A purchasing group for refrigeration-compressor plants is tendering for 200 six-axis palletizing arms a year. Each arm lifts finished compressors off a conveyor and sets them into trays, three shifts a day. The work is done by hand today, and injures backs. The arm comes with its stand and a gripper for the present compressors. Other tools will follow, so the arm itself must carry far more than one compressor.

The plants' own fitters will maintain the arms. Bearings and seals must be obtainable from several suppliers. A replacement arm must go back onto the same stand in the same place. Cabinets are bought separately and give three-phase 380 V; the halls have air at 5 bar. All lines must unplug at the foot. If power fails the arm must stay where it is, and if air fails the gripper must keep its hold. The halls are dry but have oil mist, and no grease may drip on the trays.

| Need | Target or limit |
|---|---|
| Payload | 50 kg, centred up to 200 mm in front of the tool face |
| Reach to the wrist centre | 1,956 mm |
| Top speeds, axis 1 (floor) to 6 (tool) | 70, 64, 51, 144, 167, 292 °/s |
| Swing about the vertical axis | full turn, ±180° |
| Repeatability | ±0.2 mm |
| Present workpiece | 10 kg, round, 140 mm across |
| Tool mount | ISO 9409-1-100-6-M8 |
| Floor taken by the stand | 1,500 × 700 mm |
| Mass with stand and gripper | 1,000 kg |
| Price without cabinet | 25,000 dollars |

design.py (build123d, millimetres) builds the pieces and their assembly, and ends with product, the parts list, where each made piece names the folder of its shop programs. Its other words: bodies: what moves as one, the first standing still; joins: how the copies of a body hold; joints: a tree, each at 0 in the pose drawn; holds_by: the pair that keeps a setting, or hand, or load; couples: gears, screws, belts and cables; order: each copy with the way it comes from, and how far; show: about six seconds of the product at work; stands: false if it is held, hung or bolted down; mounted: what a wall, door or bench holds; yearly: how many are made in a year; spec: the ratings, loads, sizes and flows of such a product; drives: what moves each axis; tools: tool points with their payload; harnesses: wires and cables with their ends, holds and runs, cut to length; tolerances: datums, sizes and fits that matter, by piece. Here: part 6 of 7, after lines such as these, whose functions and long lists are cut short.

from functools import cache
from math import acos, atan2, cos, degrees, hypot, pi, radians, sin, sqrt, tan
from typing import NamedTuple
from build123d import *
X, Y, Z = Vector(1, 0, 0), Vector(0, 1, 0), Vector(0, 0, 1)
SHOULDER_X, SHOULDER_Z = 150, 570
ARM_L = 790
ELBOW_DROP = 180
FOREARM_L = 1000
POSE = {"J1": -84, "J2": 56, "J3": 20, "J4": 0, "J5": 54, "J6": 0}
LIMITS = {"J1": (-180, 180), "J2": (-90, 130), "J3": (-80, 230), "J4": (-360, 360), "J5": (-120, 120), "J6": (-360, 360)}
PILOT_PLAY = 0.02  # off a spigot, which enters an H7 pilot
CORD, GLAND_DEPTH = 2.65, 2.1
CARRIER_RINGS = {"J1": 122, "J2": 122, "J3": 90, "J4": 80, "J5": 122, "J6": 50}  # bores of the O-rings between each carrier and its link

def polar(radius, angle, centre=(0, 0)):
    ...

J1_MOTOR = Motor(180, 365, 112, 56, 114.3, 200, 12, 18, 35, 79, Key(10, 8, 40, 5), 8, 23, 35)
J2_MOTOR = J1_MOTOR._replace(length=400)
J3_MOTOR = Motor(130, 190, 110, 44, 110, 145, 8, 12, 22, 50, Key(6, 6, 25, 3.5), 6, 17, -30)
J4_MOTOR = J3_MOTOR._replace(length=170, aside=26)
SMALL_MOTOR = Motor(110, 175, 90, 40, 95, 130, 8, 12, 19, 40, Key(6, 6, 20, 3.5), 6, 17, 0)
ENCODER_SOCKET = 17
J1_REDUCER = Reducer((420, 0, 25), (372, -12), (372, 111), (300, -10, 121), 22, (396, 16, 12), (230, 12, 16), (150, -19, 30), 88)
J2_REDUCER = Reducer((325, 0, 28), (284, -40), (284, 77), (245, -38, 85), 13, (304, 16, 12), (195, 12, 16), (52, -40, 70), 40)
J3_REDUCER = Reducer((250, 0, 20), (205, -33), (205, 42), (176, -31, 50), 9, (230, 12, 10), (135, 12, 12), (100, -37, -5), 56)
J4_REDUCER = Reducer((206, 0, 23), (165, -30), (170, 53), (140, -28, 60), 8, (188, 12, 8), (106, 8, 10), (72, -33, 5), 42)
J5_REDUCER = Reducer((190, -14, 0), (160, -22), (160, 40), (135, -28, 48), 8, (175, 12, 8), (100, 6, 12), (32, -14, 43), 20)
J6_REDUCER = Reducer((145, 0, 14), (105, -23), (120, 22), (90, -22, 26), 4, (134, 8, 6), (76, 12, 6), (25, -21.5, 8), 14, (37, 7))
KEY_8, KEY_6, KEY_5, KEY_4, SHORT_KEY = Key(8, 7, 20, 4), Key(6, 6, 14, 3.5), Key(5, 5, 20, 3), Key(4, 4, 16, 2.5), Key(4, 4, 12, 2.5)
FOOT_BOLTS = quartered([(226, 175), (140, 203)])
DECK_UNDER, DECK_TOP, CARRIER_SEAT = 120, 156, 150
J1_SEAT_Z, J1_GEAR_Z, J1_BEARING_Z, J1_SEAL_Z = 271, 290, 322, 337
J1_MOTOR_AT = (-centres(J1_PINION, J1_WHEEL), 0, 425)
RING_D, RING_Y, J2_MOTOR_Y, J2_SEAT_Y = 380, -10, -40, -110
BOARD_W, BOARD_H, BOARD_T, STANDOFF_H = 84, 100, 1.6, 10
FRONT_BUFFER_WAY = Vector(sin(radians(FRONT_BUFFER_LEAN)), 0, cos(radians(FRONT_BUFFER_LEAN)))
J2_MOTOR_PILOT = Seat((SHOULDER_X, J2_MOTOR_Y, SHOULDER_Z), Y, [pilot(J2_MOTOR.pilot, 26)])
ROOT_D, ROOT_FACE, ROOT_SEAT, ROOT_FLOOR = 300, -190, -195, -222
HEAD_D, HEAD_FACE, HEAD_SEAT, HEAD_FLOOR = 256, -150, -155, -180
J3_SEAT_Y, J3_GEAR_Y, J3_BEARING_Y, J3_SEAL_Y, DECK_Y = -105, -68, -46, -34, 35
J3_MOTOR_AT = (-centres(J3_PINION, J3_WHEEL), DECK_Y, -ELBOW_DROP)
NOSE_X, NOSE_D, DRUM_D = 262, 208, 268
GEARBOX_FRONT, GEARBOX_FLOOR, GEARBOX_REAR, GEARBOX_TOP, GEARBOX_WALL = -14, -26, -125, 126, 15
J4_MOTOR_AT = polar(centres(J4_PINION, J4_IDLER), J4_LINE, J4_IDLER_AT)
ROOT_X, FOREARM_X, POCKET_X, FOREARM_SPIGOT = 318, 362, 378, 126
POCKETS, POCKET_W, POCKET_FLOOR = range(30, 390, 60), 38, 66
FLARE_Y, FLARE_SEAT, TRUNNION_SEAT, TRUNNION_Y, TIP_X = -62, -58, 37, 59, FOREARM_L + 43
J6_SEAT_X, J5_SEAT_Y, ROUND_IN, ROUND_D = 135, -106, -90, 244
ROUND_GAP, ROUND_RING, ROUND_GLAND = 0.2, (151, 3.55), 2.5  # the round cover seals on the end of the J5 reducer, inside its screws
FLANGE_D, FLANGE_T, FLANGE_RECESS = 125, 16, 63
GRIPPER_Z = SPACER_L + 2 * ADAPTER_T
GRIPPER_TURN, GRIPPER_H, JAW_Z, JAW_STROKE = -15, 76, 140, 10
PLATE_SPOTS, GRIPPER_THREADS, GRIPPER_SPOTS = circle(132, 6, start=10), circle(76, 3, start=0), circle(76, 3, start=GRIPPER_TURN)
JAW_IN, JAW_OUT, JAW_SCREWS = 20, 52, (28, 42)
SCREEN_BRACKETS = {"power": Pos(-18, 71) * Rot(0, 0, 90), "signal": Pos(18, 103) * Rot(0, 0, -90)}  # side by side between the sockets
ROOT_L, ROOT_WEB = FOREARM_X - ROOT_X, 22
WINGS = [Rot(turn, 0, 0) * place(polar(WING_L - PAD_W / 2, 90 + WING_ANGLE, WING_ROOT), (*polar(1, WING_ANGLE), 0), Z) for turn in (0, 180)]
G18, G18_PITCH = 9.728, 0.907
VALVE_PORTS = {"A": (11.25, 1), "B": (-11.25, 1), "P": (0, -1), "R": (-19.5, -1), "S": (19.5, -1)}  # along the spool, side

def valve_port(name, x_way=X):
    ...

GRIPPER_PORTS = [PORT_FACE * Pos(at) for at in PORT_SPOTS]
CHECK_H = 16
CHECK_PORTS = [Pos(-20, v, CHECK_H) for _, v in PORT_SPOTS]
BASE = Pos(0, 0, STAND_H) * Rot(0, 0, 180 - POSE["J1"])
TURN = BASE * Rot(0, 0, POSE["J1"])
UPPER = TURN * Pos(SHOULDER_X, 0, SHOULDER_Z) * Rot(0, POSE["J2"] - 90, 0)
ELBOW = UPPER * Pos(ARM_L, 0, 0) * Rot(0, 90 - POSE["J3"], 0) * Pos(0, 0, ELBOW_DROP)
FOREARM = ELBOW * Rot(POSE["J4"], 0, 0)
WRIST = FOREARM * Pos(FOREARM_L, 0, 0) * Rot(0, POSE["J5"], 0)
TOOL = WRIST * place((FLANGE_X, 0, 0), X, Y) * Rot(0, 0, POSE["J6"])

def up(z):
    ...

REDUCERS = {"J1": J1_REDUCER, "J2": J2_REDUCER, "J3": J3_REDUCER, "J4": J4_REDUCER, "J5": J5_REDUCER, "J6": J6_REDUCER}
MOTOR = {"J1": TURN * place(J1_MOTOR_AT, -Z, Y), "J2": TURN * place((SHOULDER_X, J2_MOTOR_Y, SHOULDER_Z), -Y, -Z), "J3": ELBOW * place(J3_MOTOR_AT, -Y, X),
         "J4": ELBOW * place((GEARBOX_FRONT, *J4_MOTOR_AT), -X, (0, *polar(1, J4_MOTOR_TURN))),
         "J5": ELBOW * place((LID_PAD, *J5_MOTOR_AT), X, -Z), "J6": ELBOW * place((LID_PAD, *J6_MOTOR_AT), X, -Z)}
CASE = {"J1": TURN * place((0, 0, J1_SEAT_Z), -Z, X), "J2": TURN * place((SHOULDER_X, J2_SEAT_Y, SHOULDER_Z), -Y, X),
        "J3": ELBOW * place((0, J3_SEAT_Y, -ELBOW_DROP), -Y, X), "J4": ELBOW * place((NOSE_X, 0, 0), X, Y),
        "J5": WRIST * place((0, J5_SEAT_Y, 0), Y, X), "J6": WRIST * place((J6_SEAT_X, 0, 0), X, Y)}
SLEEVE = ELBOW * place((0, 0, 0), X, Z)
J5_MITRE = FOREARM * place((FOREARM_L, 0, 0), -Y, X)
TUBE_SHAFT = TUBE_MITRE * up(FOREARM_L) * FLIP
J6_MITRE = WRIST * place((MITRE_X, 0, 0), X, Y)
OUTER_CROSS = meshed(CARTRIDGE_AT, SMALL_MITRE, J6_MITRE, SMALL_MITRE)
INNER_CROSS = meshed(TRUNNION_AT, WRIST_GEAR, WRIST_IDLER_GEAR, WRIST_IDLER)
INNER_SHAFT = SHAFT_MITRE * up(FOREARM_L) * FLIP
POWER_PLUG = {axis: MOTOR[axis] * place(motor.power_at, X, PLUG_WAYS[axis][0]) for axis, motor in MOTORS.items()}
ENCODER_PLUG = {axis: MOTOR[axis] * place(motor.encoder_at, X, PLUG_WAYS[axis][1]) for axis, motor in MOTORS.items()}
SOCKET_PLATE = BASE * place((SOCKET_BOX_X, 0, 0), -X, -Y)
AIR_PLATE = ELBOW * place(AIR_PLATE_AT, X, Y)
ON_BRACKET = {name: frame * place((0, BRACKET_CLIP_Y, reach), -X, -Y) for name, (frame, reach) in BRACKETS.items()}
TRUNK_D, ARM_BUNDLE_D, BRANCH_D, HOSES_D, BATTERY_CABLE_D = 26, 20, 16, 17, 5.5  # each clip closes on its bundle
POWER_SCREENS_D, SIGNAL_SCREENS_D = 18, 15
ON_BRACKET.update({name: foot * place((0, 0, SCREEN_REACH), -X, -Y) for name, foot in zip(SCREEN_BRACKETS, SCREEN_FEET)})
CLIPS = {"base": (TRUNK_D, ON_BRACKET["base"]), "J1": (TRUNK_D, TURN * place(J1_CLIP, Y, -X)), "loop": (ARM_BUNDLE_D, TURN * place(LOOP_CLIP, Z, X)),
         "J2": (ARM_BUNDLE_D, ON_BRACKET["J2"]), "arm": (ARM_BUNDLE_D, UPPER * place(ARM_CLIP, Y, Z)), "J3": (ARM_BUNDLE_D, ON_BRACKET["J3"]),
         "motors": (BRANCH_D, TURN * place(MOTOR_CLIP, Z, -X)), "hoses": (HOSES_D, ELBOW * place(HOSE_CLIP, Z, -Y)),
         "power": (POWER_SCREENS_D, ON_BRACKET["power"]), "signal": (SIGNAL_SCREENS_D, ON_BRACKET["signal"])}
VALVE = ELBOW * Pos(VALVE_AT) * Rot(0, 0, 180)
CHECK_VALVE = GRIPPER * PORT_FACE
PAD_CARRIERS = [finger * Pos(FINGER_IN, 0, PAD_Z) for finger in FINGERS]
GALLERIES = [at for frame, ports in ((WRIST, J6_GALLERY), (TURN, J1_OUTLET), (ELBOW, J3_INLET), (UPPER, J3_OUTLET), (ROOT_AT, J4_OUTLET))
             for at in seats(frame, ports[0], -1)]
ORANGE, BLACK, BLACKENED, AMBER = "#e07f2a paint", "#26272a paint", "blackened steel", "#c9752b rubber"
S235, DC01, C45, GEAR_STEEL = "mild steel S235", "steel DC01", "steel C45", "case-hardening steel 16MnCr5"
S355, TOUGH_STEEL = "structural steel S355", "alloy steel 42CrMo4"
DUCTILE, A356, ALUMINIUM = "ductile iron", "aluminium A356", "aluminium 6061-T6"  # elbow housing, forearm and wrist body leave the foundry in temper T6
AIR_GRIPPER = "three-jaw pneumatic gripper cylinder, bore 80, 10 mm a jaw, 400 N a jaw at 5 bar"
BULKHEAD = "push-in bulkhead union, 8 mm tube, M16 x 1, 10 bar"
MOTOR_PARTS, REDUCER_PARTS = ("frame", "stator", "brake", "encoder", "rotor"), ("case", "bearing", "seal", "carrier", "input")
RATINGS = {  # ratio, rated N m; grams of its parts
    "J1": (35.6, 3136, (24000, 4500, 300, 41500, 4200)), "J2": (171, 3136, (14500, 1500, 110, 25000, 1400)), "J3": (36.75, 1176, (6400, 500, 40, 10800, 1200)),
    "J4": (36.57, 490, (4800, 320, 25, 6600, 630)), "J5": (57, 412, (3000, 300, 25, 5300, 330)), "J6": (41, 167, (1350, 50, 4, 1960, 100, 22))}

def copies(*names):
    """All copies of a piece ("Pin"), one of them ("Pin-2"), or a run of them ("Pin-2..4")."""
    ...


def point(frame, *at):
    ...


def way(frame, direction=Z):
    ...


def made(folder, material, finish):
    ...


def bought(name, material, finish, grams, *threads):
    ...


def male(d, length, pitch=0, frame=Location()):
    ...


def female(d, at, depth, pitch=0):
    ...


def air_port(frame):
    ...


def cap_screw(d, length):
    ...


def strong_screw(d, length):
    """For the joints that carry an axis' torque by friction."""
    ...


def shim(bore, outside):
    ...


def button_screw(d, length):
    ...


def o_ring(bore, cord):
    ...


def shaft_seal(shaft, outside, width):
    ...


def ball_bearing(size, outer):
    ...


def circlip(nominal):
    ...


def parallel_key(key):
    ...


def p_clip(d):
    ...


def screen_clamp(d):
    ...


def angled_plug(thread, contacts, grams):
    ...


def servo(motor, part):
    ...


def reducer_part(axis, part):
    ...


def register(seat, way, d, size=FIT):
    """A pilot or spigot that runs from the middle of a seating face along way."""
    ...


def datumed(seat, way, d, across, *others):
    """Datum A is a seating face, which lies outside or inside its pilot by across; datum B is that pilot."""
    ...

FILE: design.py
TOLERANCES = {
    "Base": datumed((0, 0, CARRIER_SEAT), Z, J1_REDUCER.carrier[0], -5),
    "Turntable": datumed((0, 0, J1_SEAT_Z), Z, J1_REDUCER.rear[0], 5, register((SHOULDER_X, J2_SEAT_Y, SHOULDER_Z), Y, J2_REDUCER.rear[0]),
                         register(J1_MOTOR_AT, -Z, J1_MOTOR.pilot), register(J2_MOTOR_PILOT.at, -Y, J2_MOTOR.pilot)),
    "Upper arm": datumed((0, ROOT_SEAT, 0), Y, J2_REDUCER.carrier[0], -5, register((ARM_L, HEAD_SEAT, 0), Y, J3_REDUCER.carrier[0])),
    "Elbow housing": datumed((0, J3_SEAT_Y, -ELBOW_DROP), Y, J3_REDUCER.rear[0], 5, register((NOSE_X, 0, 0), -X, J4_REDUCER.rear[0]),
                             register(J3_MOTOR_AT, -Y, J3_MOTOR.pilot), register((GEARBOX_FRONT, *J4_MOTOR_AT), -X, J4_MOTOR.pilot)),
    "Forearm root": datumed((0, 0, ROOT_L), -Z, FOREARM_SPIGOT, 5),
    "Forearm": datumed((FOREARM_L, FLARE_SEAT, 0), -Y, J5_REDUCER.carrier[0], -2, register((FOREARM_X, 0, 0), -X, FOREARM_SPIGOT - PILOT_PLAY, "h7")),
    "Wrist body": datumed((0, J5_SEAT_Y, 0), Y, J5_REDUCER.front[0], 5, register((J6_SEAT_X, 0, 0), -X, J6_REDUCER.rear[0])),
    "Tool flange": datumed((0, 0, FLANGE_T), -Z, FLANGE_RECESS, 5)}


# ---------------------------------------------------------------- joints
def hinge(name, on, moves, frame, z=0, direction=Z):
    joint = {"name": name, "type": "hinge", "on": on, "moves": moves, "at": point(frame, 0, 0, z), "axis": way(frame, direction)}
    return {**joint, "range": [limit - POSE[name] for limit in LIMITS[name]]} if name in LIMITS else joint


def spindle(name, on, frame, z=0, direction=Z):
    return hinge(name, on, name, frame, z, direction)


def geared(follows, drive, ratio, follower, driver):
    return {"follows": follows, "drive": drive, "ratio": ratio, "between": [follower, driver]}


def reduced(follows, axis, sense):
    return {**geared(follows, axis, sense * RATINGS[axis][0], f"{axis} reducer input-1", f"{axis} reducer carrier-1"), "unit": True}


def drive(axis, motor, number, rated, peak, speed, **more):
    return {"joint": axis, "by": [f"{motor} stator-{number}", f"{motor} rotor-{number}"], "rated": rated, "peak": peak, "speed": speed, "brake": True, **more}


BONDED = ("6820", "6812", "6911", "6810")  # outer rings that have a shoulder on one side at most
BEARING_SEATS = {  # housing and shaft of each copy
    "6820": [("Turntable-1", "J1 centre gear-1")], "6812": [("Elbow housing-1", "J3 centre gear-1")], "6911": [("Elbow housing-1", "J4 sleeve-1")],
    "6901": 2 * [("J4 idler-1", "Idler pin-1")] + 2 * [("Wrist idler-1", "Idler pin-2")],
    "6004": [("J5 wheel-1", "Inner shaft-1"), ("Gearbox lid-1", "Inner shaft-1")], "6909": 2 * [("Forearm-1", "J5 mitre pinion-1")],
    "6807": [("J4 sleeve-1", "Tube shaft-1")], "6804": 2 * [("J5 mitre pinion-1", "J6 mitre pinion-1")], "6810": [("Wrist body-1", "Trunnion-1")],
    "6811": 2 * [("Forearm-1", "J5 mitre wheel-1")], "6902": 2 * [("Trunnion-1", "Cross shaft-1")] + 2 * [("Bearing cartridge-1", "Cross shaft-2")]}


# ---------------------------------------------------------------- order of assembly
def put(frame, direction, travel, *names):
    return {"put": copies(*names), "from": way(frame, direction), "travel": travel}


def led(frame, moves, *names):
    return {"put": copies(*names), "path": [way(frame, move) for move in moves]}


def group(name, first, *steps):
    return {"group": name, "steps": [{"put": copies(*first)}, *steps]}


def rings(size, number=1):
    return [f"Bearing {size} {ring} ring-{number}" for ring in ("outer", "inner")]


def motor_unit(name, number=1):
    return [f"{name} {part}-{number}" for part in MOTOR_PARTS]


def motor_group(axis, name, number=1):
    return group(f"{axis} motor", motor_unit(name, number), put(MOTOR[axis], Z, 70, f"{axis} pinion"), put(MOTOR[axis], Z, 90, f"{axis} pinion screw"))


def reducer_group(axis, *steps):
    parts = REDUCER_PARTS + ("input bearing",) * bool(REDUCERS[axis].input_race)
    return group(f"{axis} reducer", [f"{axis} reducer {part}" for part in parts],
                 put(CASE[axis], Z if REDUCERS[axis].flange[1] else -Z, 50, f"{axis} case O-ring"), *steps)


STAND_STEPS = [
    {"put": ["Floor plate-1"]}, *(put(BASE, Z, 260, wall) for wall in copies("Column wall")), put(BASE, Z, 40, "Top plate"),
    put(BASE, Z, 60, "Floor anchor"), put(BASE, Z, 30, "Locating screw", "Base dowel", "Base diamond pin")]
J1_STEPS = [
    # Each centre gear lies on the press's anvil for its bearing; the outer ring later slides into the housing with the reducer, in retaining compound.
    group("J1 gear", ["J1 centre gear"], put(TURN, Z, 30, *rings("6820"))),
    reducer_group("J1", put(TURN, Z, 30, "@J1 gear"), put(TURN, Z, 60, "J1 centre gear screw")),
    group("dog", ["Stop dog"], put(BASE, Z, 40, "Stop pin-2")),
    group("base", ["Base"], put(BASE, Z, 20, "Large carrier O-ring-1"), put(BASE, Z, 80, "Dog buffer"), put(BASE, Z, 80, "@dog"), put(BASE, Z, 40, "Dog cover"),
          put(BASE, Z, 40, "Dog cover screw"), put(BASE, Y, 30, "Drain plug")),
    group("J1 tube", ["J1 cable tube"], put(BASE, Z, 240, "J1 tube O-ring")),
    group("turntable", ["Turntable"], put(TURN, -Z, 120, "J1 tube seal", "Stop pin-1"), put(TURN, -Z, 110, "@J1 reducer"),
          put(TURN, -Z, 150, "J1 case screw"), put(TURN, -Z, 60, "@base"), put(TURN, -Z, 190, "J1 carrier screw"), put(TURN, -Z, 370, "@J1 tube"),
          put(TURN, -Z, 150, "J1 tube screw")),
    put(BASE, Z, 60, "@turntable"),
    *(led(BASE, [(0, 0, 66), (x / 2, y / 2, 0)], f"Foot {piece}-{k}") for k, (x, y) in enumerate(FOOT_BOLTS, 1) for piece in ("washer", "bolt")),
    motor_group("J1", "J1 motor"), put(TURN, Z, 20, "Main motor O-ring-1"), put(TURN, Z, 420, "@J1 motor"), put(TURN, Z, 400, "Main motor screw-1..4"),
    put(TURN, Z, 40, "Eye bolt", "Stop buffer-1", "Grease plug-1..3"), put(TURN, FRONT_BUFFER_WAY, 30, "Stop buffer-2"), put(TURN, Y, 50, "Grease plug-4..6"),
    put(TURN, -X, 20, "Gallery plug-2")]
J2_STEPS = [
    reducer_group("J2"), put(TURN, -Y, 200, "@J2 reducer"), put(TURN, -Y, 60, "J2 case screw"),
    group("upper arm", ["Upper arm"], put(UPPER, Y, 60, "Large carrier O-ring-2", "J3 carrier O-ring", "Elbow buffer"), put(UPPER, -Z, 20, "Gallery plug-4")),
    put(TURN, -Y, 120, "@upper arm"), put(TURN, -Y, 140, "J2 carrier screw"), put(TURN, Y, 40, "Main motor O-ring-2"),
    put(TURN, Y, 400, *motor_unit("J2 motor")), put(TURN, Y, 400, "Main motor screw-5..8"), put(TURN, -Y, 200, "J2 input screw"), put(TURN, -Y, 90, "Shoulder plug")]
ELBOW_STEPS = [
    group("J3 gear", ["J3 centre gear"], put(ELBOW, Y, 25, *rings("6812"))),
    reducer_group("J3", put(ELBOW, Y, 30, "@J3 gear"), put(ELBOW, Y, 50, "J3 centre gear screw")), reducer_group("J4"),
    group("J4 sleeve", ["J4 sleeve"], put(ELBOW, -X, 60, *rings("6911")), put(SLEEVE, X, 20, "Sleeve key-1"), put(ELBOW, -X, 45, "J4 wheel"),
          put(ELBOW, -X, 15, "Sleeve circlip-1")),
    group("J4 idler", ["J4 idler"], put(ELBOW, X, 15, *rings("6901", 1)), put(ELBOW, -X, 15, *rings("6901", 2))),
    group("elbow", ["Elbow housing"], put(ELBOW, -Y, 100, "Lip seal-1"), put(ELBOW, -Y, 90, "@J3 reducer"),
          put(ELBOW, -Y, 80, "J3 case screw"), put(ELBOW, -X, 130, "Gearbox seal"), put(ELBOW, -X, 400, "@J4 sleeve"), put(ELBOW, X, 70, "Sleeve seal"),
          led(ELBOW, [(0, 0, 8), (50, 0, 0)], "Sleeve key-2"), put(ELBOW, X, 50, "@J4 reducer"), put(ELBOW, X, 90, "J4 case screw"),
          put(ELBOW, -X, 120, "Idler pin-1"), put(ELBOW, -X, 110, "@J4 idler"), put(ELBOW, -X, 90, "Small circlip-1"), put(ELBOW, -X, 30, "Lid dowel", "Lid diamond pin"),
          put(ELBOW, X, 30, "Gallery plug-3"), put(ELBOW, -Y, 30, "Grease plug-9")),
    put(ELBOW, Y, 40, "@elbow"), put(ELBOW, -Y, 170, "J3 carrier screw"),
    group("J3 tube", ["J3 cable tube"], put(ELBOW, Y, 170, "J3 tube O-ring")), put(ELBOW, -Y, 290, "@J3 tube"), put(ELBOW, -Y, 140, "J3 tube screw"),
    motor_group("J3", "J3 motor"), put(ELBOW, Y, 20, "Elbow motor O-ring-1"), put(ELBOW, Y, 360, "@J3 motor"), put(ELBOW, Y, 230, "J3 motor screw"),
    motor_group("J4", "J4 motor"), put(ELBOW, X, 20, "Elbow motor O-ring-2"), put(ELBOW, X, 400, "@J4 motor"), put(ELBOW, X, 200, "Gearbox motor screw-1..4")]
WRIST_STEPS = [
    group("J6 mitre pinion", ["J6 mitre pinion"], put(FOREARM, -X, 120, "Pinion shim-1"), put(FOREARM, -X, 120, *rings("6804", 1)), put(FOREARM, -X, 110, "Pinion spacer"),
          put(FOREARM, -X, 60, *rings("6804", 2)), put(FOREARM, -X, 55, "Pinion shim-2"), put(FOREARM, -X, 55, "Shaft circlip-1")),
    group("mitre pinions", ["J5 mitre pinion"], put(FOREARM, -X, 100, *rings("6909", 1)), put(FOREARM, -X, 90, "Mitre spacer", "Lock ring"),
          put(FOREARM, -X, 90, *rings("6909", 2)), put(FOREARM, -X, 70, "Mitre circlip"), put(FOREARM, X, 80, "J6 pinion seal"), put(FOREARM, X, 150, "@J6 mitre pinion")),
    *(group(f"cross shaft {k}", [f"Cross shaft-{k}"], put(frame, Z, 50, f"Cross shaft shim-{k}")) for k, frame in enumerate((INNER_CROSS, OUTER_CROSS), 1)),
    *(group(name, [holder], put(frame, Z, 40, *rings("6902", 2 * k - 1)), put(frame, Z, 40, f"Cross shaft spacer-{k}"), put(frame, Z, 30, *rings("6902", 2 * k)),
            put(frame, Z, 15, f"Bore circlip-{k}"), put(frame, -Z, 60, f"@cross shaft {k}"), led(frame, [(3, 0, 0), (0, 0, 30)], f"Short key-{k}"))
      for k, name, holder, frame in ((1, "trunnion", "Trunnion", INNER_CROSS), (2, "cartridge", "Bearing cartridge", OUTER_CROSS))),
    group("wrist idler", ["Wrist idler"], put(WRIST, -Y, 15, *rings("6901", 3)), put(WRIST, Y, 15, *rings("6901", 4))),
    group("J5 mitre wheel", ["J5 mitre wheel"], put(J5_MITRE, Z, 60, *rings("6811", 1)), put(J5_MITRE, Z, 50, *rings("6811", 2)),
          put(J5_MITRE, Z, 40, "Sleeve circlip-2"), put(J5_MITRE, X, 30, "Mitre key")),
    group("J6 mitre wheel", ["J6 mitre wheel"], put(J6_MITRE, Z, 30, "J6 input shim"), put(J6_MITRE, X, 30, "Wrist key")),
    reducer_group("J5", put(WRIST, Y, 10, "J5 input shim-2"), put(WRIST, Y, 45, "@J5 mitre wheel"), put(WRIST, -Y, 70, "J5 input screw")),
    reducer_group("J6", put(WRIST, -X, 35, "@J6 mitre wheel"), put(WRIST, X, 45, "J6 input screw", "Clocking pin-2")),
    group("round cover", ["Round cover"], put(WRIST, Y, 15, "Round cover O-ring")),
    group("forearm root", ["Forearm root"], put(FOREARM, -X, 15, "J4 carrier O-ring"), put(FOREARM, X, 20, "Clocking pin-1"),
          put(GALLERIES[4], Z, 20, "Gallery plug-5")),
    group("tool flange", ["Tool flange"], put(WRIST, -X, 15, "J6 carrier O-ring"), put(WRIST, X, 25, "Flange plug")),
    # Pinions, J5 wheel and trunnion slide into the bare forearm, and are tried there through its open tip until the shims are right.
    group("wrist", ["Forearm"], put(FOREARM, X, 170, "J5 pinion seal"), put(FOREARM, X, 160, "Mitre shim"), put(FOREARM, X, 260, "@mitre pinions"),
          put(FOREARM, -Z, 25, "Lock screw"), put(FOREARM, Z, 20, "Grease plug-13"), put(FOREARM, -Y, 40, "J5 input shim-1"),
          put(WRIST, Y, 50, "@trunnion"), put(WRIST, Y, 40, "Trunnion screw"), put(FOREARM, X, 60, "Sealing cap"),
          led(WRIST, [(0, 26.5, 0), (220, 0, 0)], "Wrist body"),
          put(WRIST, -Y, 90, "Large carrier O-ring-3"), put(WRIST, -Y, 120, "@J5 reducer"),
          put(WRIST, Y, 45, "Lip seal-2"), put(WRIST, Y, 40, *rings("6810")),  # the far bearing centres the wrist before the reducer is screwed fast
          put(WRIST, -Y, 60, "J5 case screw"), put(WRIST, -Y, 110, "J5 carrier screw"),
          put(WRIST, -Y, 20, "Gallery plug-1"), put(WRIST, -Y, 20, "@round cover"), put(WRIST, -Y, 30, "Round cover screw", "Grease plug-10"),
          put(WRIST, -X, 20, "Grease plug-11"), put(WRIST, -Z, 20, "Grease plug-12"),
          put(WRIST, Y, 75, "@cartridge"), put(WRIST, Y, 40, "Cartridge screw", "Idler pin-2"),
          put(WRIST, Y, 35, "Wrist gear"), put(WRIST, Y, 30, "@wrist idler"), put(WRIST, Y, 15, "Small circlip-2", "Wrist gear washer"),
          put(WRIST, Y, 30, "Wrist gear screw"),
          put(WRIST, Y, 20, "Gear cover"), put(WRIST, Y, 30, "Gear cover screw"),
          put(WRIST, X, 50, "@J6 reducer"), put(WRIST, X, 45, "J6 case screw"), put(WRIST, X, 20, "@tool flange"), put(WRIST, X, 35, "J6 carrier screw")),
    put(FOREARM, X, 20, "@forearm root"), put(FOREARM, X, 70, "J4 carrier screw", "Root seal"), put(FOREARM, X, 30, "@wrist"),
    *(led(FOREARM, [(38, 0, 0), (0, *polar(40, angle))], f"Forearm {piece}-{2 * k + 1}..{2 * k + 2}") for k, angle in enumerate(POCKETS) for piece in ("washer", "screw"))]
GEARBOX_STEPS = [
    group("tube shaft", ["Tube shaft"], put(ELBOW, -X, 40, *rings("6807")), put(TUBE_SHAFT, X, 20, "Shaft key-1"), put(ELBOW, -X, 35, "J5 wheel")),
    group("inner shaft", ["Inner shaft"], put(ELBOW, -X, 60, "Shaft circlip-2"), put(ELBOW, -X, 60, *rings("6004", 1)),
          put(INNER_SHAFT, X, 20, "Shaft key-2"), put(ELBOW, -X, 45, "J6 wheel")),
    group("lid", ["Gearbox lid"], put(ELBOW, X, 25, *rings("6004", 2)), put(ELBOW, -X, 40, "Grease plug-7..8")),
    put(ELBOW, -X, 1100, "@tube shaft"), put(ELBOW, -X, 1100, "@inner shaft"), put(ELBOW, -X, 70, "@lid"), put(ELBOW, -X, 60, "Lid screw"),
    motor_group("J5", "Wrist motor", 1), motor_group("J6", "Wrist motor", 2), put(ELBOW, -X, 20, "Wrist motor O-ring"),
    put(ELBOW, -X, 110, "@J5 motor"), put(ELBOW, -X, 280, "@J6 motor"), put(ELBOW, -X, 210, "Gearbox motor screw-5..12")]
WIRING_STEPS = [
    *(put(frame, Z, 12, plug) for frame, plug in zip([*POWER_PLUG.values(), *ENCODER_PLUG.values()], copies("Large power plug", "Small power plug", "Encoder plug"))),
    group("shoulder cover", ["Shoulder cover"], put(UPPER, Y, 15, "Bracket nut-6..7"), put(UPPER, -Y, 15, "Shoulder grommet")),
    put(UPPER, -Y, 20, "@shoulder cover"), put(UPPER, -Y, 25, "Hub cover screw-1..6"),
    *(group(f"{name} bracket", [bracket], put(ON_BRACKET[name], -Z, 15, nut), put(ON_BRACKET[name], Z, 20, clip), put(ON_BRACKET[name], Z, 50, f"Clip screw-{screw}"))
      for name, bracket, nut, clip, screw in zip(ON_BRACKET, copies("Long bracket-1", "Cable bracket", "Long bracket-2", "Screen bracket"), copies("Bracket nut"),
                                                 ("Trunk clip-1", "Arm clip-2", "Arm clip-4", "Power screen clamp", "Signal screen clamp"), (1, 4, 6, 9, 10))),
    put(UPPER, -Y, 40, "@J2 bracket"), put(UPPER, -Y, 30, "Bracket screw-1..2"),
    led(ELBOW, [(30, 2, 0), (0, 150, 0)], "@J3 bracket"), put(ELBOW, Y, 30, "Bracket screw-3..4"),
    *(put(CLIPS[name][1], Z, 30, piece) for name, clip, screw in (("J1", "Trunk clip-2", 2), ("loop", "Arm clip-1", 3), ("arm", "Arm clip-3", 5),
                                                                  ("motors", "Branch clip-1", 7), ("hoses", "Hose clip-1", 8)) for piece in (clip, f"Clip screw-{screw}")),
    put(TURN, Y, 20, "Box grommet", "Standoff"), put(TURN, Y, 20, "Battery board"), put(TURN, Y, 20, "Board screw"),
    put(ELBOW, Y, 280, "Motor case"), put(ELBOW, Y, 270, "Motor case screw"),
    group("air plate", ["Air plate"], put(AIR_PLATE, Z, 30, "Bulkhead union-2"), put(AIR_PLATE, -Z, 25, "Bulkhead nut-2")),
    put(AIR_PLATE, Z, 30, "@air plate"), put(AIR_PLATE, Z, 20, "Air plate screw"),
    group("socket plate", ["Socket plate"], put(SOCKET_PLATE, Z, 35, "Panel socket", "Bulkhead union-1"), put(SOCKET_PLATE, Z, 40, "Panel socket screw"),
          put(SOCKET_PLATE, -Z, 30, "Bulkhead nut-1", "Earth bar"), put(SOCKET_PLATE, -Z, 30, "Earth bar screw"),
          *(put(SOCKET_PLATE, -Z, 30, f"@{name} bracket") for name in ("base", *SCREEN_BRACKETS)), put(SOCKET_PLATE, -Z, 30, "Base bracket screw")),
    put(BASE, -X, 150, "Earth lock washer"), put(BASE, -X, 150, "Earth screw"),
    put(SOCKET_PLATE, Z, 190, "@socket plate"), put(SOCKET_PLATE, Z, 25, "Socket plate screw")]

COVER_STEPS = [
    put(TURN, Y, 80, "Box gasket"), put(TURN, Y, 80, "Junction box"), put(TURN, Y, 90, "Junction box screw"),
    put(UPPER, Y, 20, "Hatch"), put(UPPER, Y, 25, "Hatch screw", "Zero mark screw"),
    put(UPPER, -Y, 20, "Elbow cover"), put(UPPER, -Y, 25, "Hub cover screw-7..12"),
    group("hood", ["Motor hood"], put(ELBOW, -Z, 20, "Belly plate"), put(ELBOW, -Y, 15, "Hood nut"), put(ELBOW, Z, 15, "Hood grommet")),
    put(ELBOW, -X, 450, "@hood"), put(ELBOW, Z, 20, "Hood screw"), put(ELBOW, Z, 20, "Solenoid valve"), put(ELBOW, Z, 45, "Valve screw"),
    put(VALVE, Y, 20, "Push-in elbow-1..2"), put(VALVE, -Y, 30, "Silencer"), put(VALVE, -Y, 30, "Push-in elbow-3"),
    put(ELBOW, -X, 180, "Rear cap"), put(ELBOW, Y, 20, "Rear cap screw-1..2"), put(ELBOW, -Y, 15, "Rear cap screw-3..4"),
    put(ELBOW, Y, 20, "Side cover"), put(ELBOW, Y, 25, "Side cover screw"), put(FOREARM, Z, 20, "Hose guide")]
GRIPPER_STEPS = [
    *(group(f"pad {n}", [f"Pad backing-{n}"], put(frame, -Z, 10, f"Finger pad-{n}")) for n, frame in enumerate((at * wing for at in PAD_CARRIERS for wing in WINGS), 1)),
    *(group(f"finger {k + 1}", [f"Finger-{k + 1}"], put(frame, -X, 20, f"Pad carrier-{k + 1}"), put(frame, -X, 30, f"Pad carrier screw-{2 * k + 1}..{2 * k + 2}"),
            *(step for n, wing in enumerate(WINGS, 2 * k) for step in (put(frame * wing, -Z, 8, f"@pad {n + 1}"),
                                                                       put(frame * wing, Z, 25, f"Pad screw-{3 * n + 1}..{3 * n + 3}"))))
      for k, frame in enumerate(PAD_CARRIERS)),
    group("gripper", ["Gripper body", "Gripper jaw"], put(TOOL, -Z, 20, "Gripper plate"), put(TOOL, -Z, 35, "Gripper screw-7..9"),
          put(CHECK_VALVE, Z, 30, "Check valve"), put(CHECK_VALVE, Z, 30, "Banjo screw"), put(CHECK_VALVE, Z, 30, "Push-in elbow-4..5"),
          *(put(TOOL, Z, 20, f"@finger {k}") for k in (1, 2, 3)), put(TOOL, Z, 40, "Finger screw")),
    put(TOOL, Z, 20, "Flange dowel"), put(TOOL, Z, 50, "Gripper spacer"), put(TOOL, Z, 20, "Gripper adapter"), put(TOOL, Z, 65, "Adapter screw", "Clocking pin-3"),
    put(TOOL, Z, 20, "@gripper"), put(TOOL, Z, 25, "Gripper screw-1..6")]
JAWS = ("jaw 1", "jaw 2", "jaw 3")

product = {
    "name": "Six-axis industrial handling robot arm, 50 kg, with pedestal and air gripper",
    "yearly": 200,
    "pieces": {
        # stand
        "Floor plate": made("floor_plate", S235, "#5c5d62 paint"),
        "Column wall": made("column_wall", S235, BLACK),
        "Top plate": made("top_plate", S235, BLACK),
        "Floor anchor": bought("chemical anchor M20 x 260 with nut and large washer", "steel", "zinc steel", 260),
        "Locating screw": strong_screw(16, 20),
        "Base dowel": bought("dowel pin 12 m6 x 32, ISO 8734, hardened and ground", "steel", "steel", 28),
        "Base diamond pin": bought("diamond dowel pin 12 m6 x 32, hardened and ground", "steel", "steel", 25),
        "Foot washer": {"bought": "ISO7089 M20"},
        "Foot bolt": {"bought": "ISO4017 M20x60", "finish": "zinc steel"},
        # links
        "Base": made("base", "cast iron", BLACK),
        "Turntable": made("turntable", DUCTILE, ORANGE),
        "Upper arm": made("upper_arm", DUCTILE, ORANGE),
        "Elbow housing": made("elbow_housing", A356, ORANGE),
        "Forearm root": made("forearm_root", ALUMINIUM, ORANGE),
        "Forearm": made("forearm", A356, ORANGE),
        "Forearm screw": cap_screw(8, 35),
        "Forearm washer": bought("plain washer 8.4 x 15 x 1.6, ISO 7092, 300 HV", "steel", BLACKENED, 1.5),
        "Clocking pin": bought("diamond dowel pin 6 m6 x 16, hardened and ground", "steel", "steel", 3),
        "Wrist body": made("wrist_body", A356, ORANGE),
        "Tool flange": made("tool_flange", C45, BLACKENED),
        "Eye bolt": bought("eye bolt DIN580 M20, 1200 kg, steel C15E", "steel", ORANGE, 450, male(20, 30)),
        "Stop buffer": bought("stop buffer 80 x 40, solid polyurethane 90 Shore A, stud M12 x 18", "rubber", AMBER, 380, male(12, 18)),
        "Elbow buffer": bought("ring buffer 44 x 84 x 18, solid polyurethane 90 Shore A", "rubber", AMBER, 85),
        "Stop pin": made("stop_pin", TOUGH_STEEL, BLACKENED),
        "Stop dog": made("stop_dog", C45, BLACKENED),
        "Dog buffer": bought("round buffer 63 x 100, solid polyurethane 90 Shore A", "rubber", AMBER, 370),
        "Dog cover": made("dog_cover", S355, BLACK),
        "Dog cover screw": button_screw(10, 30),
        "Grease plug": bought("screw plug DIN908 M10x1 with captive seal", "steel", BLACKENED, 7, male(10, 8, 1)),
        "Flange plug": bought("flush screw plug DIN906 M12x1.5 with thread sealant", "steel", BLACKENED, 7, male(12, 10, 1.5)),
        "Gallery plug": bought("flush screw plug DIN906 M10x1 with thread sealant", "steel", BLACKENED, 4, male(10, 8, 1)),
        "Drain plug": bought("flush screw plug DIN906 M16x1.5 with thread sealant", "steel", BLACKENED, 13, male(16, 10, 1.5)),
        "Shoulder plug": bought("screw plug DIN908 M16x1.5 with captive seal", "steel", BLACKENED, 24, male(16, 12, 1.5)),
        # covers
        "Junction box": made("junction_box", A356, ORANGE),
        "Box gasket": made("box_gasket", "rubber NBR", "black rubber"),
        "Box grommet": bought("sealing cable grommet, hole 14, cable 5.5, nbr", "rubber", "black rubber", 2),
        "Junction box screw": cap_screw(6, 20),
        "Hatch": made("hatch", DC01, ORANGE),
        "Hatch screw": cap_screw(6, 12),
        "Zero mark screw": cap_screw(8, 8),
        "Shoulder cover": made("shoulder_cover", DC01, ORANGE),
        "Elbow cover": made("elbow_cover", DC01, ORANGE),
        "Hub cover screw": button_screw(5, 12),
        "Gearbox lid": made("gearbox_lid", A356, ORANGE),
        "Lid screw": cap_screw(6, 25),
        "Lid dowel": {"bought": "ISO2338 6x16"},
        "Lid diamond pin": bought("diamond dowel pin 6 m6 x 16, hardened and ground", "steel", "steel", 3),
        "Motor case": made("motor_case", A356, ORANGE),
        "Motor case screw": cap_screw(6, 20),
        "Motor hood": made("motor_hood", DC01, ORANGE),
        "Belly plate": made("belly_plate", DC01, ORANGE),
        "Hood screw": button_screw(5, 10),
        "Hood nut": {"bought": "CLINCH M6"},
        "Rear cap": made("rear_cap", A356, ORANGE),
        "Rear cap screw": button_screw(5, 10),
        "Side cover": made("side_cover", DC01, ORANGE),
        "Side cover screw": cap_screw(6, 12),
        "Round cover": made("round_cover", A356, ORANGE),
        "Round cover O-ring": o_ring(*ROUND_RING),
        "Round cover screw": cap_screw(5, 16),
        "Gear cover": made("gear_cover", A356, ORANGE),
        "Gear cover screw": cap_screw(5, 16),
        "Sealing cap": bought("sealing end cap 68 x 8, nbr on steel", "steel", ORANGE, 30),
        # servo motors
        "J1 motor frame": servo(J1_MOTOR, "frame"),
        "J1 motor stator": servo(J1_MOTOR, "stator"),
        "J1 motor brake": servo(J1_MOTOR, "brake"),
        "J1 motor encoder": servo(J1_MOTOR, "encoder"),
        "J1 motor rotor": servo(J1_MOTOR, "rotor"),
        "J2 motor frame": servo(J2_MOTOR, "frame"),
        "J2 motor stator": servo(J2_MOTOR, "stator"),
        "J2 motor brake": servo(J2_MOTOR, "brake"),
        "J2 motor encoder": servo(J2_MOTOR, "encoder"),
        "J2 motor rotor": servo(J2_MOTOR, "rotor"),
        "J3 motor frame": servo(J3_MOTOR, "frame"),
        "J3 motor stator": servo(J3_MOTOR, "stator"),
        "J3 motor brake": servo(J3_MOTOR, "brake"),
        "J3 motor encoder": servo(J3_MOTOR, "encoder"),
        "J3 motor rotor": servo(J3_MOTOR, "rotor"),
        "J4 motor frame": servo(J4_MOTOR, "frame"),
        "J4 motor stator": servo(J4_MOTOR, "stator"),
        "J4 motor brake": servo(J4_MOTOR, "brake"),
        "J4 motor encoder": servo(J4_MOTOR, "encoder"),
        "J4 motor rotor": servo(J4_MOTOR, "rotor"),
        "Wrist motor frame": servo(SMALL_MOTOR, "frame"),
        "Wrist motor stator": servo(SMALL_MOTOR, "stator"),
        "Wrist motor brake": servo(SMALL_MOTOR, "brake"),
        "Wrist motor encoder": servo(SMALL_MOTOR, "encoder"),
        "Wrist motor rotor": servo(SMALL_MOTOR, "rotor"),
        "Main motor screw": cap_screw(12, 30),
        "J3 motor screw": cap_screw(8, 30),
        "Gearbox motor screw": cap_screw(8, 25),
        "Main motor O-ring": o_ring(170, 3.55),
        "Elbow motor O-ring": o_ring(122, 2.65),
        "Wrist motor O-ring": o_ring(90, 2.65),
        "Large power plug": angled_plug(23, "8 pins, 28 A, 630 V", 150),
        "Small power plug": angled_plug(17, "8 pins, 14 A, 630 V", 70),
        "Encoder plug": angled_plug(ENCODER_SOCKET, "8 signal pins, screened", 65),
        # reducers
        "J1 reducer case": reducer_part("J1", "case"),
        "J1 reducer bearing": reducer_part("J1", "bearing"),
        "J1 reducer seal": reducer_part("J1", "seal"),
        "J1 reducer carrier": reducer_part("J1", "carrier"),
        "J1 reducer input": reducer_part("J1", "input"),
        "J1 case O-ring": o_ring(368, 2),
        "J1 case screw": strong_screw(12, 40),
        "J1 carrier screw": strong_screw(16, 55),
        "J2 reducer case": reducer_part("J2", "case"),
        "J2 reducer bearing": reducer_part("J2", "bearing"),
        "J2 reducer seal": reducer_part("J2", "seal"),
        "J2 reducer carrier": reducer_part("J2", "carrier"),
        "J2 reducer input": reducer_part("J2", "input"),
        "J2 case O-ring": o_ring(280, 2),
        "J2 case screw": strong_screw(12, 50),
        "J2 carrier screw": strong_screw(16, 55),
        "J3 reducer case": reducer_part("J3", "case"),
        "J3 reducer bearing": reducer_part("J3", "bearing"),
        "J3 reducer seal": reducer_part("J3", "seal"),
        "J3 reducer carrier": reducer_part("J3", "carrier"),
        "J3 reducer input": reducer_part("J3", "input"),
        "J3 case O-ring": o_ring(201, 2),
        "J3 case screw": strong_screw(10, 40),
        "J3 carrier screw": strong_screw(12, 45),
        "J4 reducer case": reducer_part("J4", "case"),
        "J4 reducer bearing": reducer_part("J4", "bearing"),
        "J4 reducer seal": reducer_part("J4", "seal"),
        "J4 reducer carrier": reducer_part("J4", "carrier"),
        "J4 reducer input": reducer_part("J4", "input"),
        "J4 case O-ring": o_ring(161, 2),
        "J4 case screw": strong_screw(8, 40),
        "J4 carrier screw": strong_screw(10, 35),
        "J5 reducer case": reducer_part("J5", "case"),
        "J5 reducer bearing": reducer_part("J5", "bearing"),
        "J5 reducer seal": reducer_part("J5", "seal"),
        "J5 reducer carrier": reducer_part("J5", "carrier"),
        "J5 reducer input": reducer_part("J5", "input"),
        "J5 case O-ring": o_ring(156, 2),
        "J5 case screw": strong_screw(8, 30),
        "J5 carrier screw": strong_screw(12, 80),
        "J6 reducer case": reducer_part("J6", "case"),
        "J6 reducer bearing": reducer_part("J6", "bearing"),
        "J6 reducer seal": reducer_part("J6", "seal"),
        "J6 reducer carrier": reducer_part("J6", "carrier"),
        "J6 reducer input": reducer_part("J6", "input"),
        "J6 reducer input bearing": reducer_part("J6", "input bearing"),
        "J6 case O-ring": o_ring(101, 2),
        "J6 case screw": strong_screw(6, 25),
        "J6 carrier screw": strong_screw(6, 16),
        "Large carrier O-ring": o_ring(CARRIER_RINGS["J1"], CORD),
        "J3 carrier O-ring": o_ring(CARRIER_RINGS["J3"], CORD),
        "J4 carrier O-ring": o_ring(CARRIER_RINGS["J4"], CORD),
        "J6 carrier O-ring": o_ring(CARRIER_RINGS["J6"], CORD),
        # gears and shafts
        "J1 pinion": made("j1_pinion", GEAR_STEEL, "steel"),
        "J1 pinion screw": cap_screw(8, 75),
        "J3 pinion": made("j3_pinion", GEAR_STEEL, "steel"),
        "J3 pinion screw": cap_screw(6, 60),
        "J4 pinion": made("j4_pinion", GEAR_STEEL, "steel"),
        "J4 pinion screw": cap_screw(6, 20),
        "J5 pinion": made("j5_pinion", GEAR_STEEL, "steel"),
        "J5 pinion screw": cap_screw(6, 45),
        "J6 pinion": made("j6_pinion", GEAR_STEEL, "steel"),
        "J6 pinion screw": cap_screw(6, 20),
        "J2 input screw": cap_screw(8, 80),
        "J1 centre gear": made("j1_centre_gear", GEAR_STEEL, "steel"),
        "J1 centre gear screw": strong_screw(6, 25),
        "J3 centre gear": made("j3_centre_gear", GEAR_STEEL, "steel"),
        "J3 centre gear screw": strong_screw(5, 20),
        "J4 sleeve": made("j4_sleeve", C45, "steel"),
        "J4 wheel": made("j4_wheel", GEAR_STEEL, "steel"),
        "J4 idler": made("j4_idler", GEAR_STEEL, "steel"),
        "Idler pin": made("idler_pin", C45, "steel"),
        "J5 wheel": made("j5_wheel", GEAR_STEEL, "steel"),
        "Tube shaft": made("tube_shaft", C45, "steel"),
        "J5 mitre pinion": made("j5_mitre_pinion", GEAR_STEEL, "steel"),
        "J5 mitre wheel": made("j5_mitre_wheel", GEAR_STEEL, "steel"),
        "J5 input screw": cap_screw(6, 45),
        "J6 wheel": made("j6_wheel", GEAR_STEEL, "steel"),
        "Inner shaft": made("inner_shaft", C45, "steel"),
        "J6 mitre pinion": made("j6_mitre_pinion", GEAR_STEEL, "steel"),
        "Cross shaft": made("cross_shaft", GEAR_STEEL, "steel"),
        "Wrist gear": made("wrist_gear", GEAR_STEEL, "steel"),
        "Wrist idler": made("wrist_idler", GEAR_STEEL, "steel"),
        "J6 mitre wheel": made("j6_mitre_wheel", GEAR_STEEL, "steel"),
        "J6 input screw": cap_screw(4, 16),
        "Trunnion": made("trunnion", C45, "steel"),
        "Trunnion screw": button_screw(4, 12),
        "Bearing cartridge": made("bearing_cartridge", C45, "steel"),
        "Cartridge screw": button_screw(4, 8),
        "Sleeve key": parallel_key(KEY_8),
        "Shaft key": parallel_key(KEY_6),
        "Short key": parallel_key(SHORT_KEY),
        "Mitre key": parallel_key(KEY_5),
        "Wrist key": parallel_key(KEY_4),
        "Wrist gear washer": bought("heavy washer 5.3 x 15 x 2, DIN 7349", "steel", "steel", 2.4),
        "Wrist gear screw": button_screw(5, 20),
        # bearings, circlips and seals
        "Bearing 6820 outer ring": ball_bearing("6820", True),
        "Bearing 6820 inner ring": ball_bearing("6820", False),
        "Bearing 6812 outer ring": ball_bearing("6812", True),
        "Bearing 6812 inner ring": ball_bearing("6812", False),
        "Bearing 6911 outer ring": ball_bearing("6911", True),
        "Bearing 6911 inner ring": ball_bearing("6911", False),
        "Bearing 6901 outer ring": ball_bearing("6901", True),
        "Bearing 6901 inner ring": ball_bearing("6901", False),
        "Bearing 6004 outer ring": ball_bearing("6004", True),
        "Bearing 6004 inner ring": ball_bearing("6004", False),
        "Bearing 6909 outer ring": ball_bearing("6909", True),
        "Bearing 6909 inner ring": ball_bearing("6909", False),
        "Bearing 6804 outer ring": ball_bearing("6804", True),
        "Bearing 6804 inner ring": ball_bearing("6804", False),
        "Bearing 6902 outer ring": ball_bearing("6902", True),
        "Bearing 6902 inner ring": ball_bearing("6902", False),
        "Bearing 6811 outer ring": ball_bearing("6811", True),
        "Bearing 6811 inner ring": ball_bearing("6811", False),
        "Bearing 6810 outer ring": ball_bearing("6810", True),
        "Bearing 6810 inner ring": ball_bearing("6810", False),
        "Bearing 6807 outer ring": ball_bearing("6807", True),
        "Bearing 6807 inner ring": ball_bearing("6807", False),
        "Cross shaft spacer": made("cross_shaft_spacer", C45, "steel"),
        "Pinion spacer": made("pinion_spacer", C45, "steel"),
        "Mitre spacer": made("mitre_spacer", C45, "steel"),
        "Lock ring": made("lock_ring", C45, "steel"),
        "Lock screw": bought("cone-point set screw M8 x 12, DIN 914, with sealing thread lock", "steel", BLACKENED, 3, male(8, 9, frame=up(12))),
        "Mitre shim": shim(58, 68),
        "Pinion shim": shim(20, 25),
        "Cross shaft shim": shim(15, 21),
        "J5 input shim": shim(66, 72),
        "J6 input shim": shim(12, 18),
        "Sleeve circlip": circlip(55),
        "Mitre circlip": circlip(45),
        "Shaft circlip": circlip(20),
        "Small circlip": circlip(12),
        "Bore circlip": circlip(28),
        "J1 tube seal": shaft_seal(80, 100, 10),
        "Lip seal": shaft_seal(50, 65, 8),
        "Root seal": shaft_seal(38, 52, 7),
        "Sleeve seal": shaft_seal(58, 72, 8),
        "Gearbox seal": shaft_seal(60, 75, 8),
        "J5 pinion seal": shaft_seal(45, 62, 7),
        "J6 pinion seal": shaft_seal(20, 30, 7),
        # cable ways and electrics
        "J1 cable tube": made("j1_cable_tube", C45, "steel"),
        "J1 tube O-ring": o_ring(80, 2.65),
        "J1 tube screw": cap_screw(6, 20),
        "J3 cable tube": made("j3_cable_tube", C45, "steel"),
        "J3 tube O-ring": o_ring(50, 2.65),
        "J3 tube screw": cap_screw(5, 16),
        "Socket plate": made("socket_plate", S235, "zinc steel"),
        "Socket plate screw": cap_screw(6, 16),
        "Panel socket": bought("heavy-duty panel socket, size 16 B, 40 crimp contacts of 16 A and earth, 500 V", "aluminium", "grey paint", 260),
        "Panel socket screw": cap_screw(4, 10),
        "Earth bar": bought("earth terminal bar, 8 screw terminals of 10 mm2, brass", "brass", "brass", 50),
        "Earth bar screw": {"bought": "ISO4762 M4x16", "finish": "zinc steel"},
        "Earth lock washer": bought("serrated lock washer 6.4 x 11 x 0.7, DIN 6798 A", "spring steel", "zinc steel", 0.4),
        "Earth screw": {"bought": "ISO4762 M6x8", "finish": "zinc steel"},
        "Cable bracket": made("cable_bracket", DC01, "zinc steel"),
        "Long bracket": made("long_bracket", DC01, "zinc steel"),
        "Base bracket screw": cap_screw(6, 10),
        "Bracket nut": {"bought": "CLINCH M6"},
        "Bracket screw": cap_screw(6, 12),
        "Trunk clip": p_clip(TRUNK_D),
        "Arm clip": p_clip(ARM_BUNDLE_D),
        "Branch clip": p_clip(BRANCH_D),
        "Hose clip": p_clip(HOSES_D),
        "Screen bracket": made("screen_bracket", DC01, "zinc steel"),
        "Power screen clamp": screen_clamp(POWER_SCREENS_D),
        "Signal screen clamp": screen_clamp(SIGNAL_SCREENS_D),
        "Clip screw": cap_screw(6, 10),
        "Battery board": made("battery_board", "FR4", "green"),
        "Standoff": bought("male-female hexagon standoff M3 x 10 + 6, 5.5 across flats, brass", "brass", "brass", 2, male(3, 6), female(3, (0, 0, STANDOFF_H), 7)),
        "Board screw": cap_screw(3, 6),
        # air
        "Air plate": made("air_plate", DC01, ORANGE),
        "Air plate screw": cap_screw(5, 10),
        "Bulkhead union": bought(BULKHEAD, "brass", "nickel", 32, male(16, 14, 1)),
        "Bulkhead nut": bought("panel nut M16 x 1, 19 across flats", "brass", "nickel", 4, female(16, (0, 0, 4), 4, 1)),
        "Solenoid valve": bought("pneumatic solenoid valve 5/2, G1/8, 24 V DC 3 W", "aluminium", BLACK, 220, *(air_port(valve_port(name)) for name in VALVE_PORTS)),
        "Valve screw": cap_screw(4, 35),
        "Silencer": bought("flat sintered silencer G1/8", "brass", "brass", 9, male(G18, 6, G18_PITCH)),
        "Push-in elbow": bought("push-in elbow G1/8, 8 mm tube, swivelling, 10 bar", "brass", "black plastic", 14, male(G18, 6, G18_PITCH)),
        "Hood grommet": bought("open cable grommet, groove 20 x 2, bore 14, nbr", "rubber", "black rubber", 1),
        "Shoulder grommet": bought("open cable grommet, groove 60 x 3, bore 56, nbr", "rubber", "black rubber", 6),
        "Hose guide": bought("hose guide eye 26 mm on a stud M8", "steel", BLACKENED, 70, male(8, 8)),
        "Check valve": bought("pneumatic double pilot-operated check valve G1/8, port-mounted, 10 bar", "aluminium", "aluminium", 70, *map(air_port, CHECK_PORTS)),
        "Banjo screw": bought("hollow banjo screw G1/8 x 23 with sealing rings", "brass", "nickel", 14, male(G18, CHECK_H + 7, G18_PITCH)),
        # gripper
        "Gripper spacer": made("gripper_spacer", ALUMINIUM, "#1c1c1e anodised"),
        "Gripper adapter": made("gripper_adapter", ALUMINIUM, "aluminium"),
        "Flange dowel": bought("diamond dowel pin 8 m6 x 50, hardened and ground", "steel", "steel", 16),
        "Adapter screw": cap_screw(8, 50),
        "Gripper plate": made("gripper_plate", ALUMINIUM, "aluminium"),
        "Gripper screw": cap_screw(6, 16),
        "Gripper body": bought(AIR_GRIPPER, "aluminium", "aluminium", 1450, *(female(6, (*at, 13), 13) for at in GRIPPER_THREADS),
                               *map(air_port, GRIPPER_PORTS)),
        "Gripper jaw": bought(AIR_GRIPPER, "steel", "steel", 110, *(female(6, (x, 0, JAW_Z - GRIPPER_Z), 14) for x in JAW_SCREWS)),
        "Finger": made("finger", C45, "zinc steel"),
        "Finger screw": cap_screw(6, 25),
        "Pad carrier": made("pad_carrier", DC01, "zinc steel"),
        "Pad carrier screw": button_screw(5, 16),
        "Finger pad": made("finger_pad", "rubber NBR", "#e3ae3c rubber"),
        "Pad backing": made("pad_backing", S235, "#d9b44a zinc steel"),
        "Pad screw": button_screw(5, 8),
    },
    "bodies": {
        "base": copies("Floor plate", "Base"),
        "turntable": copies("Turntable", "Eye bolt", "Stop buffer", "Stop pin-1", "Grease plug-1..6", "Junction box", "Junction box screw", "J1 motor frame",
            "J1 motor stator", "J1 motor brake", "J1 motor encoder", "J2 motor frame", "J2 motor stator", "J2 motor brake", "J2 motor encoder",
            "Main motor screw", "Main motor O-ring", "Large power plug", "Encoder plug-1..2", "J1 reducer case", "J1 reducer bearing",
            "J1 reducer seal", "J1 case O-ring", "J1 case screw", "J2 reducer case", "J2 reducer bearing", "J2 reducer seal", "J2 case O-ring",
            "J2 case screw", "Bearing 6820 outer ring", "J1 tube seal", "Box gasket", "Box grommet", "Trunk clip-2", "Gallery plug-2",
            "Arm clip-1", "Branch clip", "Clip screw-2", "Clip screw-3", "Clip screw-7", "Battery board", "Standoff", "Board screw"),
        "upper arm": copies("Upper arm", "Shoulder plug", "Hatch", "Hatch screw", "Zero mark screw", "Shoulder cover", "Elbow cover", "Hub cover screw",
            "J2 reducer carrier", "J2 carrier screw", "J3 reducer carrier", "J3 carrier screw", "Large carrier O-ring-2", "J3 carrier O-ring",
            "J3 cable tube", "J3 tube O-ring", "J3 tube screw", "Cable bracket", "Bracket nut-2", "Bracket nut-6..7", "Bracket screw-1..2",
            "Arm clip-2..3", "Clip screw-4..5", "Shoulder grommet", "Elbow buffer", "Gallery plug-4"),
        "elbow": copies("Elbow housing", "Grease plug-7..9", "Gearbox lid", "Lid screw", "Lid dowel", "Lid diamond pin", "Motor case", "Motor case screw",
            "Motor hood", "Belly plate", "Hood screw", "Hood nut", "Rear cap", "Rear cap screw", "Side cover", "Side cover screw", "J3 motor frame",
            "J3 motor stator", "J3 motor brake", "J3 motor encoder", "J4 motor frame", "J4 motor stator", "J4 motor brake", "J4 motor encoder",
            "Wrist motor frame", "Wrist motor stator", "Wrist motor brake", "Wrist motor encoder", "J3 motor screw", "Gearbox motor screw",
            "Elbow motor O-ring", "Wrist motor O-ring", "Small power plug", "Encoder plug-3..6", "J3 reducer case",
            "J3 reducer bearing", "J3 reducer seal", "J3 case O-ring", "J3 case screw", "J4 reducer case", "J4 reducer bearing", "J4 reducer seal",
            "J4 case O-ring", "J4 case screw", "Idler pin-1", "Bearing 6812 outer ring", "Bearing 6911 outer ring", "Bearing 6901 inner ring-1..2",
            "Bearing 6004 outer ring-2", "Small circlip-1", "Lip seal-1", "Long bracket-2", "Bracket nut-3", "Bracket screw-3..4", "Arm clip-4",
            "Hose clip", "Clip screw-6", "Clip screw-8", "Air plate", "Air plate screw", "Bulkhead union-2", "Bulkhead nut-2", "Solenoid valve",
            "Valve screw", "Silencer", "Push-in elbow-1..3", "Hood grommet", "Gallery plug-3", "Sleeve seal", "Gearbox seal"),
        "forearm": copies("Forearm root", "Forearm", "Forearm screw", "Sealing cap", "J4 reducer carrier", "J4 carrier screw", "J5 reducer carrier",
            "J5 carrier screw", "Large carrier O-ring-3", "J4 carrier O-ring", "Trunnion", "Trunnion screw", "Bearing 6909 outer ring",
            "Bearing 6902 outer ring-1..2", "Bearing 6810 inner ring", "Mitre shim", "Bore circlip-1", "Root seal", "Hose guide", "Forearm washer", "Clocking pin-1",
            "Bearing 6811 outer ring", "J5 input shim", "Lock ring", "Lock screw", "J5 pinion seal", "Grease plug-13", "Gallery plug-5"),
        "wrist": copies("Wrist body", "Grease plug-10..12", "Round cover", "Round cover O-ring", "Round cover screw", "Gear cover", "Gear cover screw",
            "J5 reducer case", "J5 reducer bearing", "J5 reducer seal", "J5 case O-ring", "J5 case screw", "J6 reducer case", "J6 reducer bearing",
            "J6 reducer seal", "J6 case O-ring", "J6 case screw", "Idler pin-2", "Bearing cartridge", "Cartridge screw", "Bearing 6901 inner ring-3..4",
            "Bearing 6902 outer ring-3..4", "Bearing 6810 outer ring", "Small circlip-2", "Bore circlip-2", "Lip seal-2", "Gallery plug-1"),
        "flange": copies("Tool flange", "Flange plug", "J6 reducer carrier", "J6 carrier screw", "J6 carrier O-ring", "Push-in elbow-4..5",
            "Gripper spacer", "Gripper adapter", "Flange dowel", "Adapter screw", "Gripper plate", "Gripper screw", "Gripper body", "Clocking pin-2..3",
            "Check valve", "Banjo screw", "J6 reducer input bearing"),
        "stop dog": copies("Stop dog", "Stop pin-2"),
        "J1 rotor": copies("J1 motor rotor", "J1 pinion", "J1 pinion screw"),
        "J2 rotor": copies("J2 motor rotor", "J2 reducer input", "J2 input screw"),
        "J3 rotor": copies("J3 motor rotor", "J3 pinion", "J3 pinion screw"),
        "J4 rotor": copies("J4 motor rotor", "J4 pinion", "J4 pinion screw"),
        "J5 rotor": copies("Wrist motor rotor-1", "J5 pinion", "J5 pinion screw"),
        "J6 rotor": copies("Wrist motor rotor-2", "J6 pinion", "J6 pinion screw"),
        "J1 input": copies("J1 reducer input", "J1 centre gear", "J1 centre gear screw", "Bearing 6820 inner ring"),
        "J3 input": copies("J3 reducer input", "J3 centre gear", "J3 centre gear screw", "Bearing 6812 inner ring"),
        "J4 input": copies("J4 reducer input", "J4 sleeve", "J4 wheel", "Sleeve key", "Bearing 6911 inner ring", "Bearing 6807 outer ring", "Sleeve circlip-1"),
        "J5 input": copies("J5 reducer input", "J5 mitre wheel", "J5 input screw", "Mitre key", "Bearing 6811 inner ring", "Sleeve circlip-2"),
        "J6 input": copies("J6 reducer input", "J6 mitre wheel", "J6 input screw", "Wrist key", "J6 input shim"),
        "J4 idler": copies("J4 idler", "Bearing 6901 outer ring-1..2"),
        "tube shaft": copies("J5 wheel", "Tube shaft", "J5 mitre pinion", "Shaft key-1", "Bearing 6004 outer ring-1", "Bearing 6909 inner ring",
            "Bearing 6804 outer ring", "Bearing 6807 inner ring", "Mitre circlip", "Mitre spacer", "J6 pinion seal"),
        "inner shaft": copies("J6 wheel", "Inner shaft", "J6 mitre pinion", "Shaft key-2", "Pinion spacer", "Pinion shim", "Bearing 6004 inner ring",
            "Bearing 6804 inner ring", "Shaft circlip"),
        "inner cross shaft": copies("Cross shaft-1", "Wrist gear-1", "Short key-1", "Wrist gear washer-1", "Wrist gear screw-1",
            "Bearing 6902 inner ring-1..2", "Cross shaft spacer-1", "Cross shaft shim-1"),
        "outer cross shaft": copies("Cross shaft-2", "Wrist gear-2", "Short key-2", "Wrist gear washer-2", "Wrist gear screw-2",
            "Bearing 6902 inner ring-3..4", "Cross shaft spacer-2", "Cross shaft shim-2"),
        "wrist idler": copies("Wrist idler", "Bearing 6901 outer ring-3..4"),
        "jaw 1": copies("Gripper jaw-1", "Finger-1", "Finger screw-1..2", "Pad carrier-1", "Pad carrier screw-1..2", "Finger pad-1..2", "Pad backing-1..2", "Pad screw-1..6"),
        "jaw 2": copies("Gripper jaw-2", "Finger-2", "Finger screw-3..4", "Pad carrier-2", "Pad carrier screw-3..4", "Finger pad-3..4", "Pad backing-3..4", "Pad screw-7..12"),
        "jaw 3": copies("Gripper jaw-3", "Finger-3", "Finger screw-5..6", "Pad carrier-3", "Pad carrier screw-5..6", "Finger pad-5..6", "Pad backing-5..6",
            "Pad screw-13..18"),
    },
    "joins": [
        *([wall, plate, "weld"] for wall in copies("Column wall") for plate in ("Floor plate-1", "Top plate-1")),
        *([f"Column wall-{k}", f"Column wall-{k % 4 + 1}", "weld"] for k in range(1, 5)), ["Belly plate-1", "Motor hood-1", "weld"],
        # Turning rings are tight; glue is retaining compound. The other standing rings are only a push fit (H7, h6), and go under press too
        *([ring, seat, "glue" if size in BONDED and "outer" in ring else "press"]
          for size, pairs in BEARING_SEATS.items() for k, pair in enumerate(pairs, 1) for ring, seat in zip(rings(size, k), pair)),
        # Flange sealant on screwed joints: it only keeps the grease in, and parts for service
        ["Gearbox lid-1", "Elbow housing-1", "glue"], ["Gear cover-1", "Wrist body-1", "glue"], ["Trunnion-1", "Forearm-1", "glue"],
        ["J1 tube seal-1", "Turntable-1", "press"], ["Lip seal-1", "Elbow housing-1", "press"], ["Lip seal-2", "Wrist body-1", "press"],
        ["Root seal-1", "Forearm root-1", "press"], ["Sealing cap-1", "Forearm-1", "press"],
        ["Idler pin-1", "Elbow housing-1", "press"], ["Idler pin-2", "Wrist body-1", "press"], ["Flange dowel-1", "Tool flange-1", "press"],
        # The round dowel is m6, and drawn at its nominal size
        *([dowel, "Elbow housing-1", "press"] for dowel in copies("Lid dowel", "Lid diamond pin")), *([nut, "Motor hood-1", "press"] for nut in copies("Hood nut")),
        *([nut, sheet, "press"] for nut, sheet in zip(
            copies("Bracket nut"), copies("Long bracket-1", "Cable bracket", "Long bracket-2", "Screen bracket", "Shoulder cover", "Shoulder cover"))),
        *([pin, seat, "press"] for pin, seat in zip(copies("Clocking pin"), copies("Forearm root", "J6 reducer carrier", "Gripper adapter"))),
        *([pin, "Top plate-1", "press"] for pin in copies("Base dowel", "Base diamond pin")), ["Sleeve seal-1", "Elbow housing-1", "press"],
        ["Stop pin-1", "Turntable-1", "press"], ["Stop pin-2", "Stop dog-1", "press"],
        ["Gearbox seal-1", "Elbow housing-1", "press"], ["J5 pinion seal-1", "Forearm-1", "press"], ["J6 pinion seal-1", "J5 mitre pinion-1", "press"],
        ["Box grommet-1", "Turntable-1", "press"], ["Elbow buffer-1", "Upper arm-1", "glue"], *([buffer, "Base-1", "glue"] for buffer in copies("Dog buffer")),
        *([pad, backing, "glue"] for pad, backing in zip(copies("Finger pad"), copies("Pad backing"))),
    ],
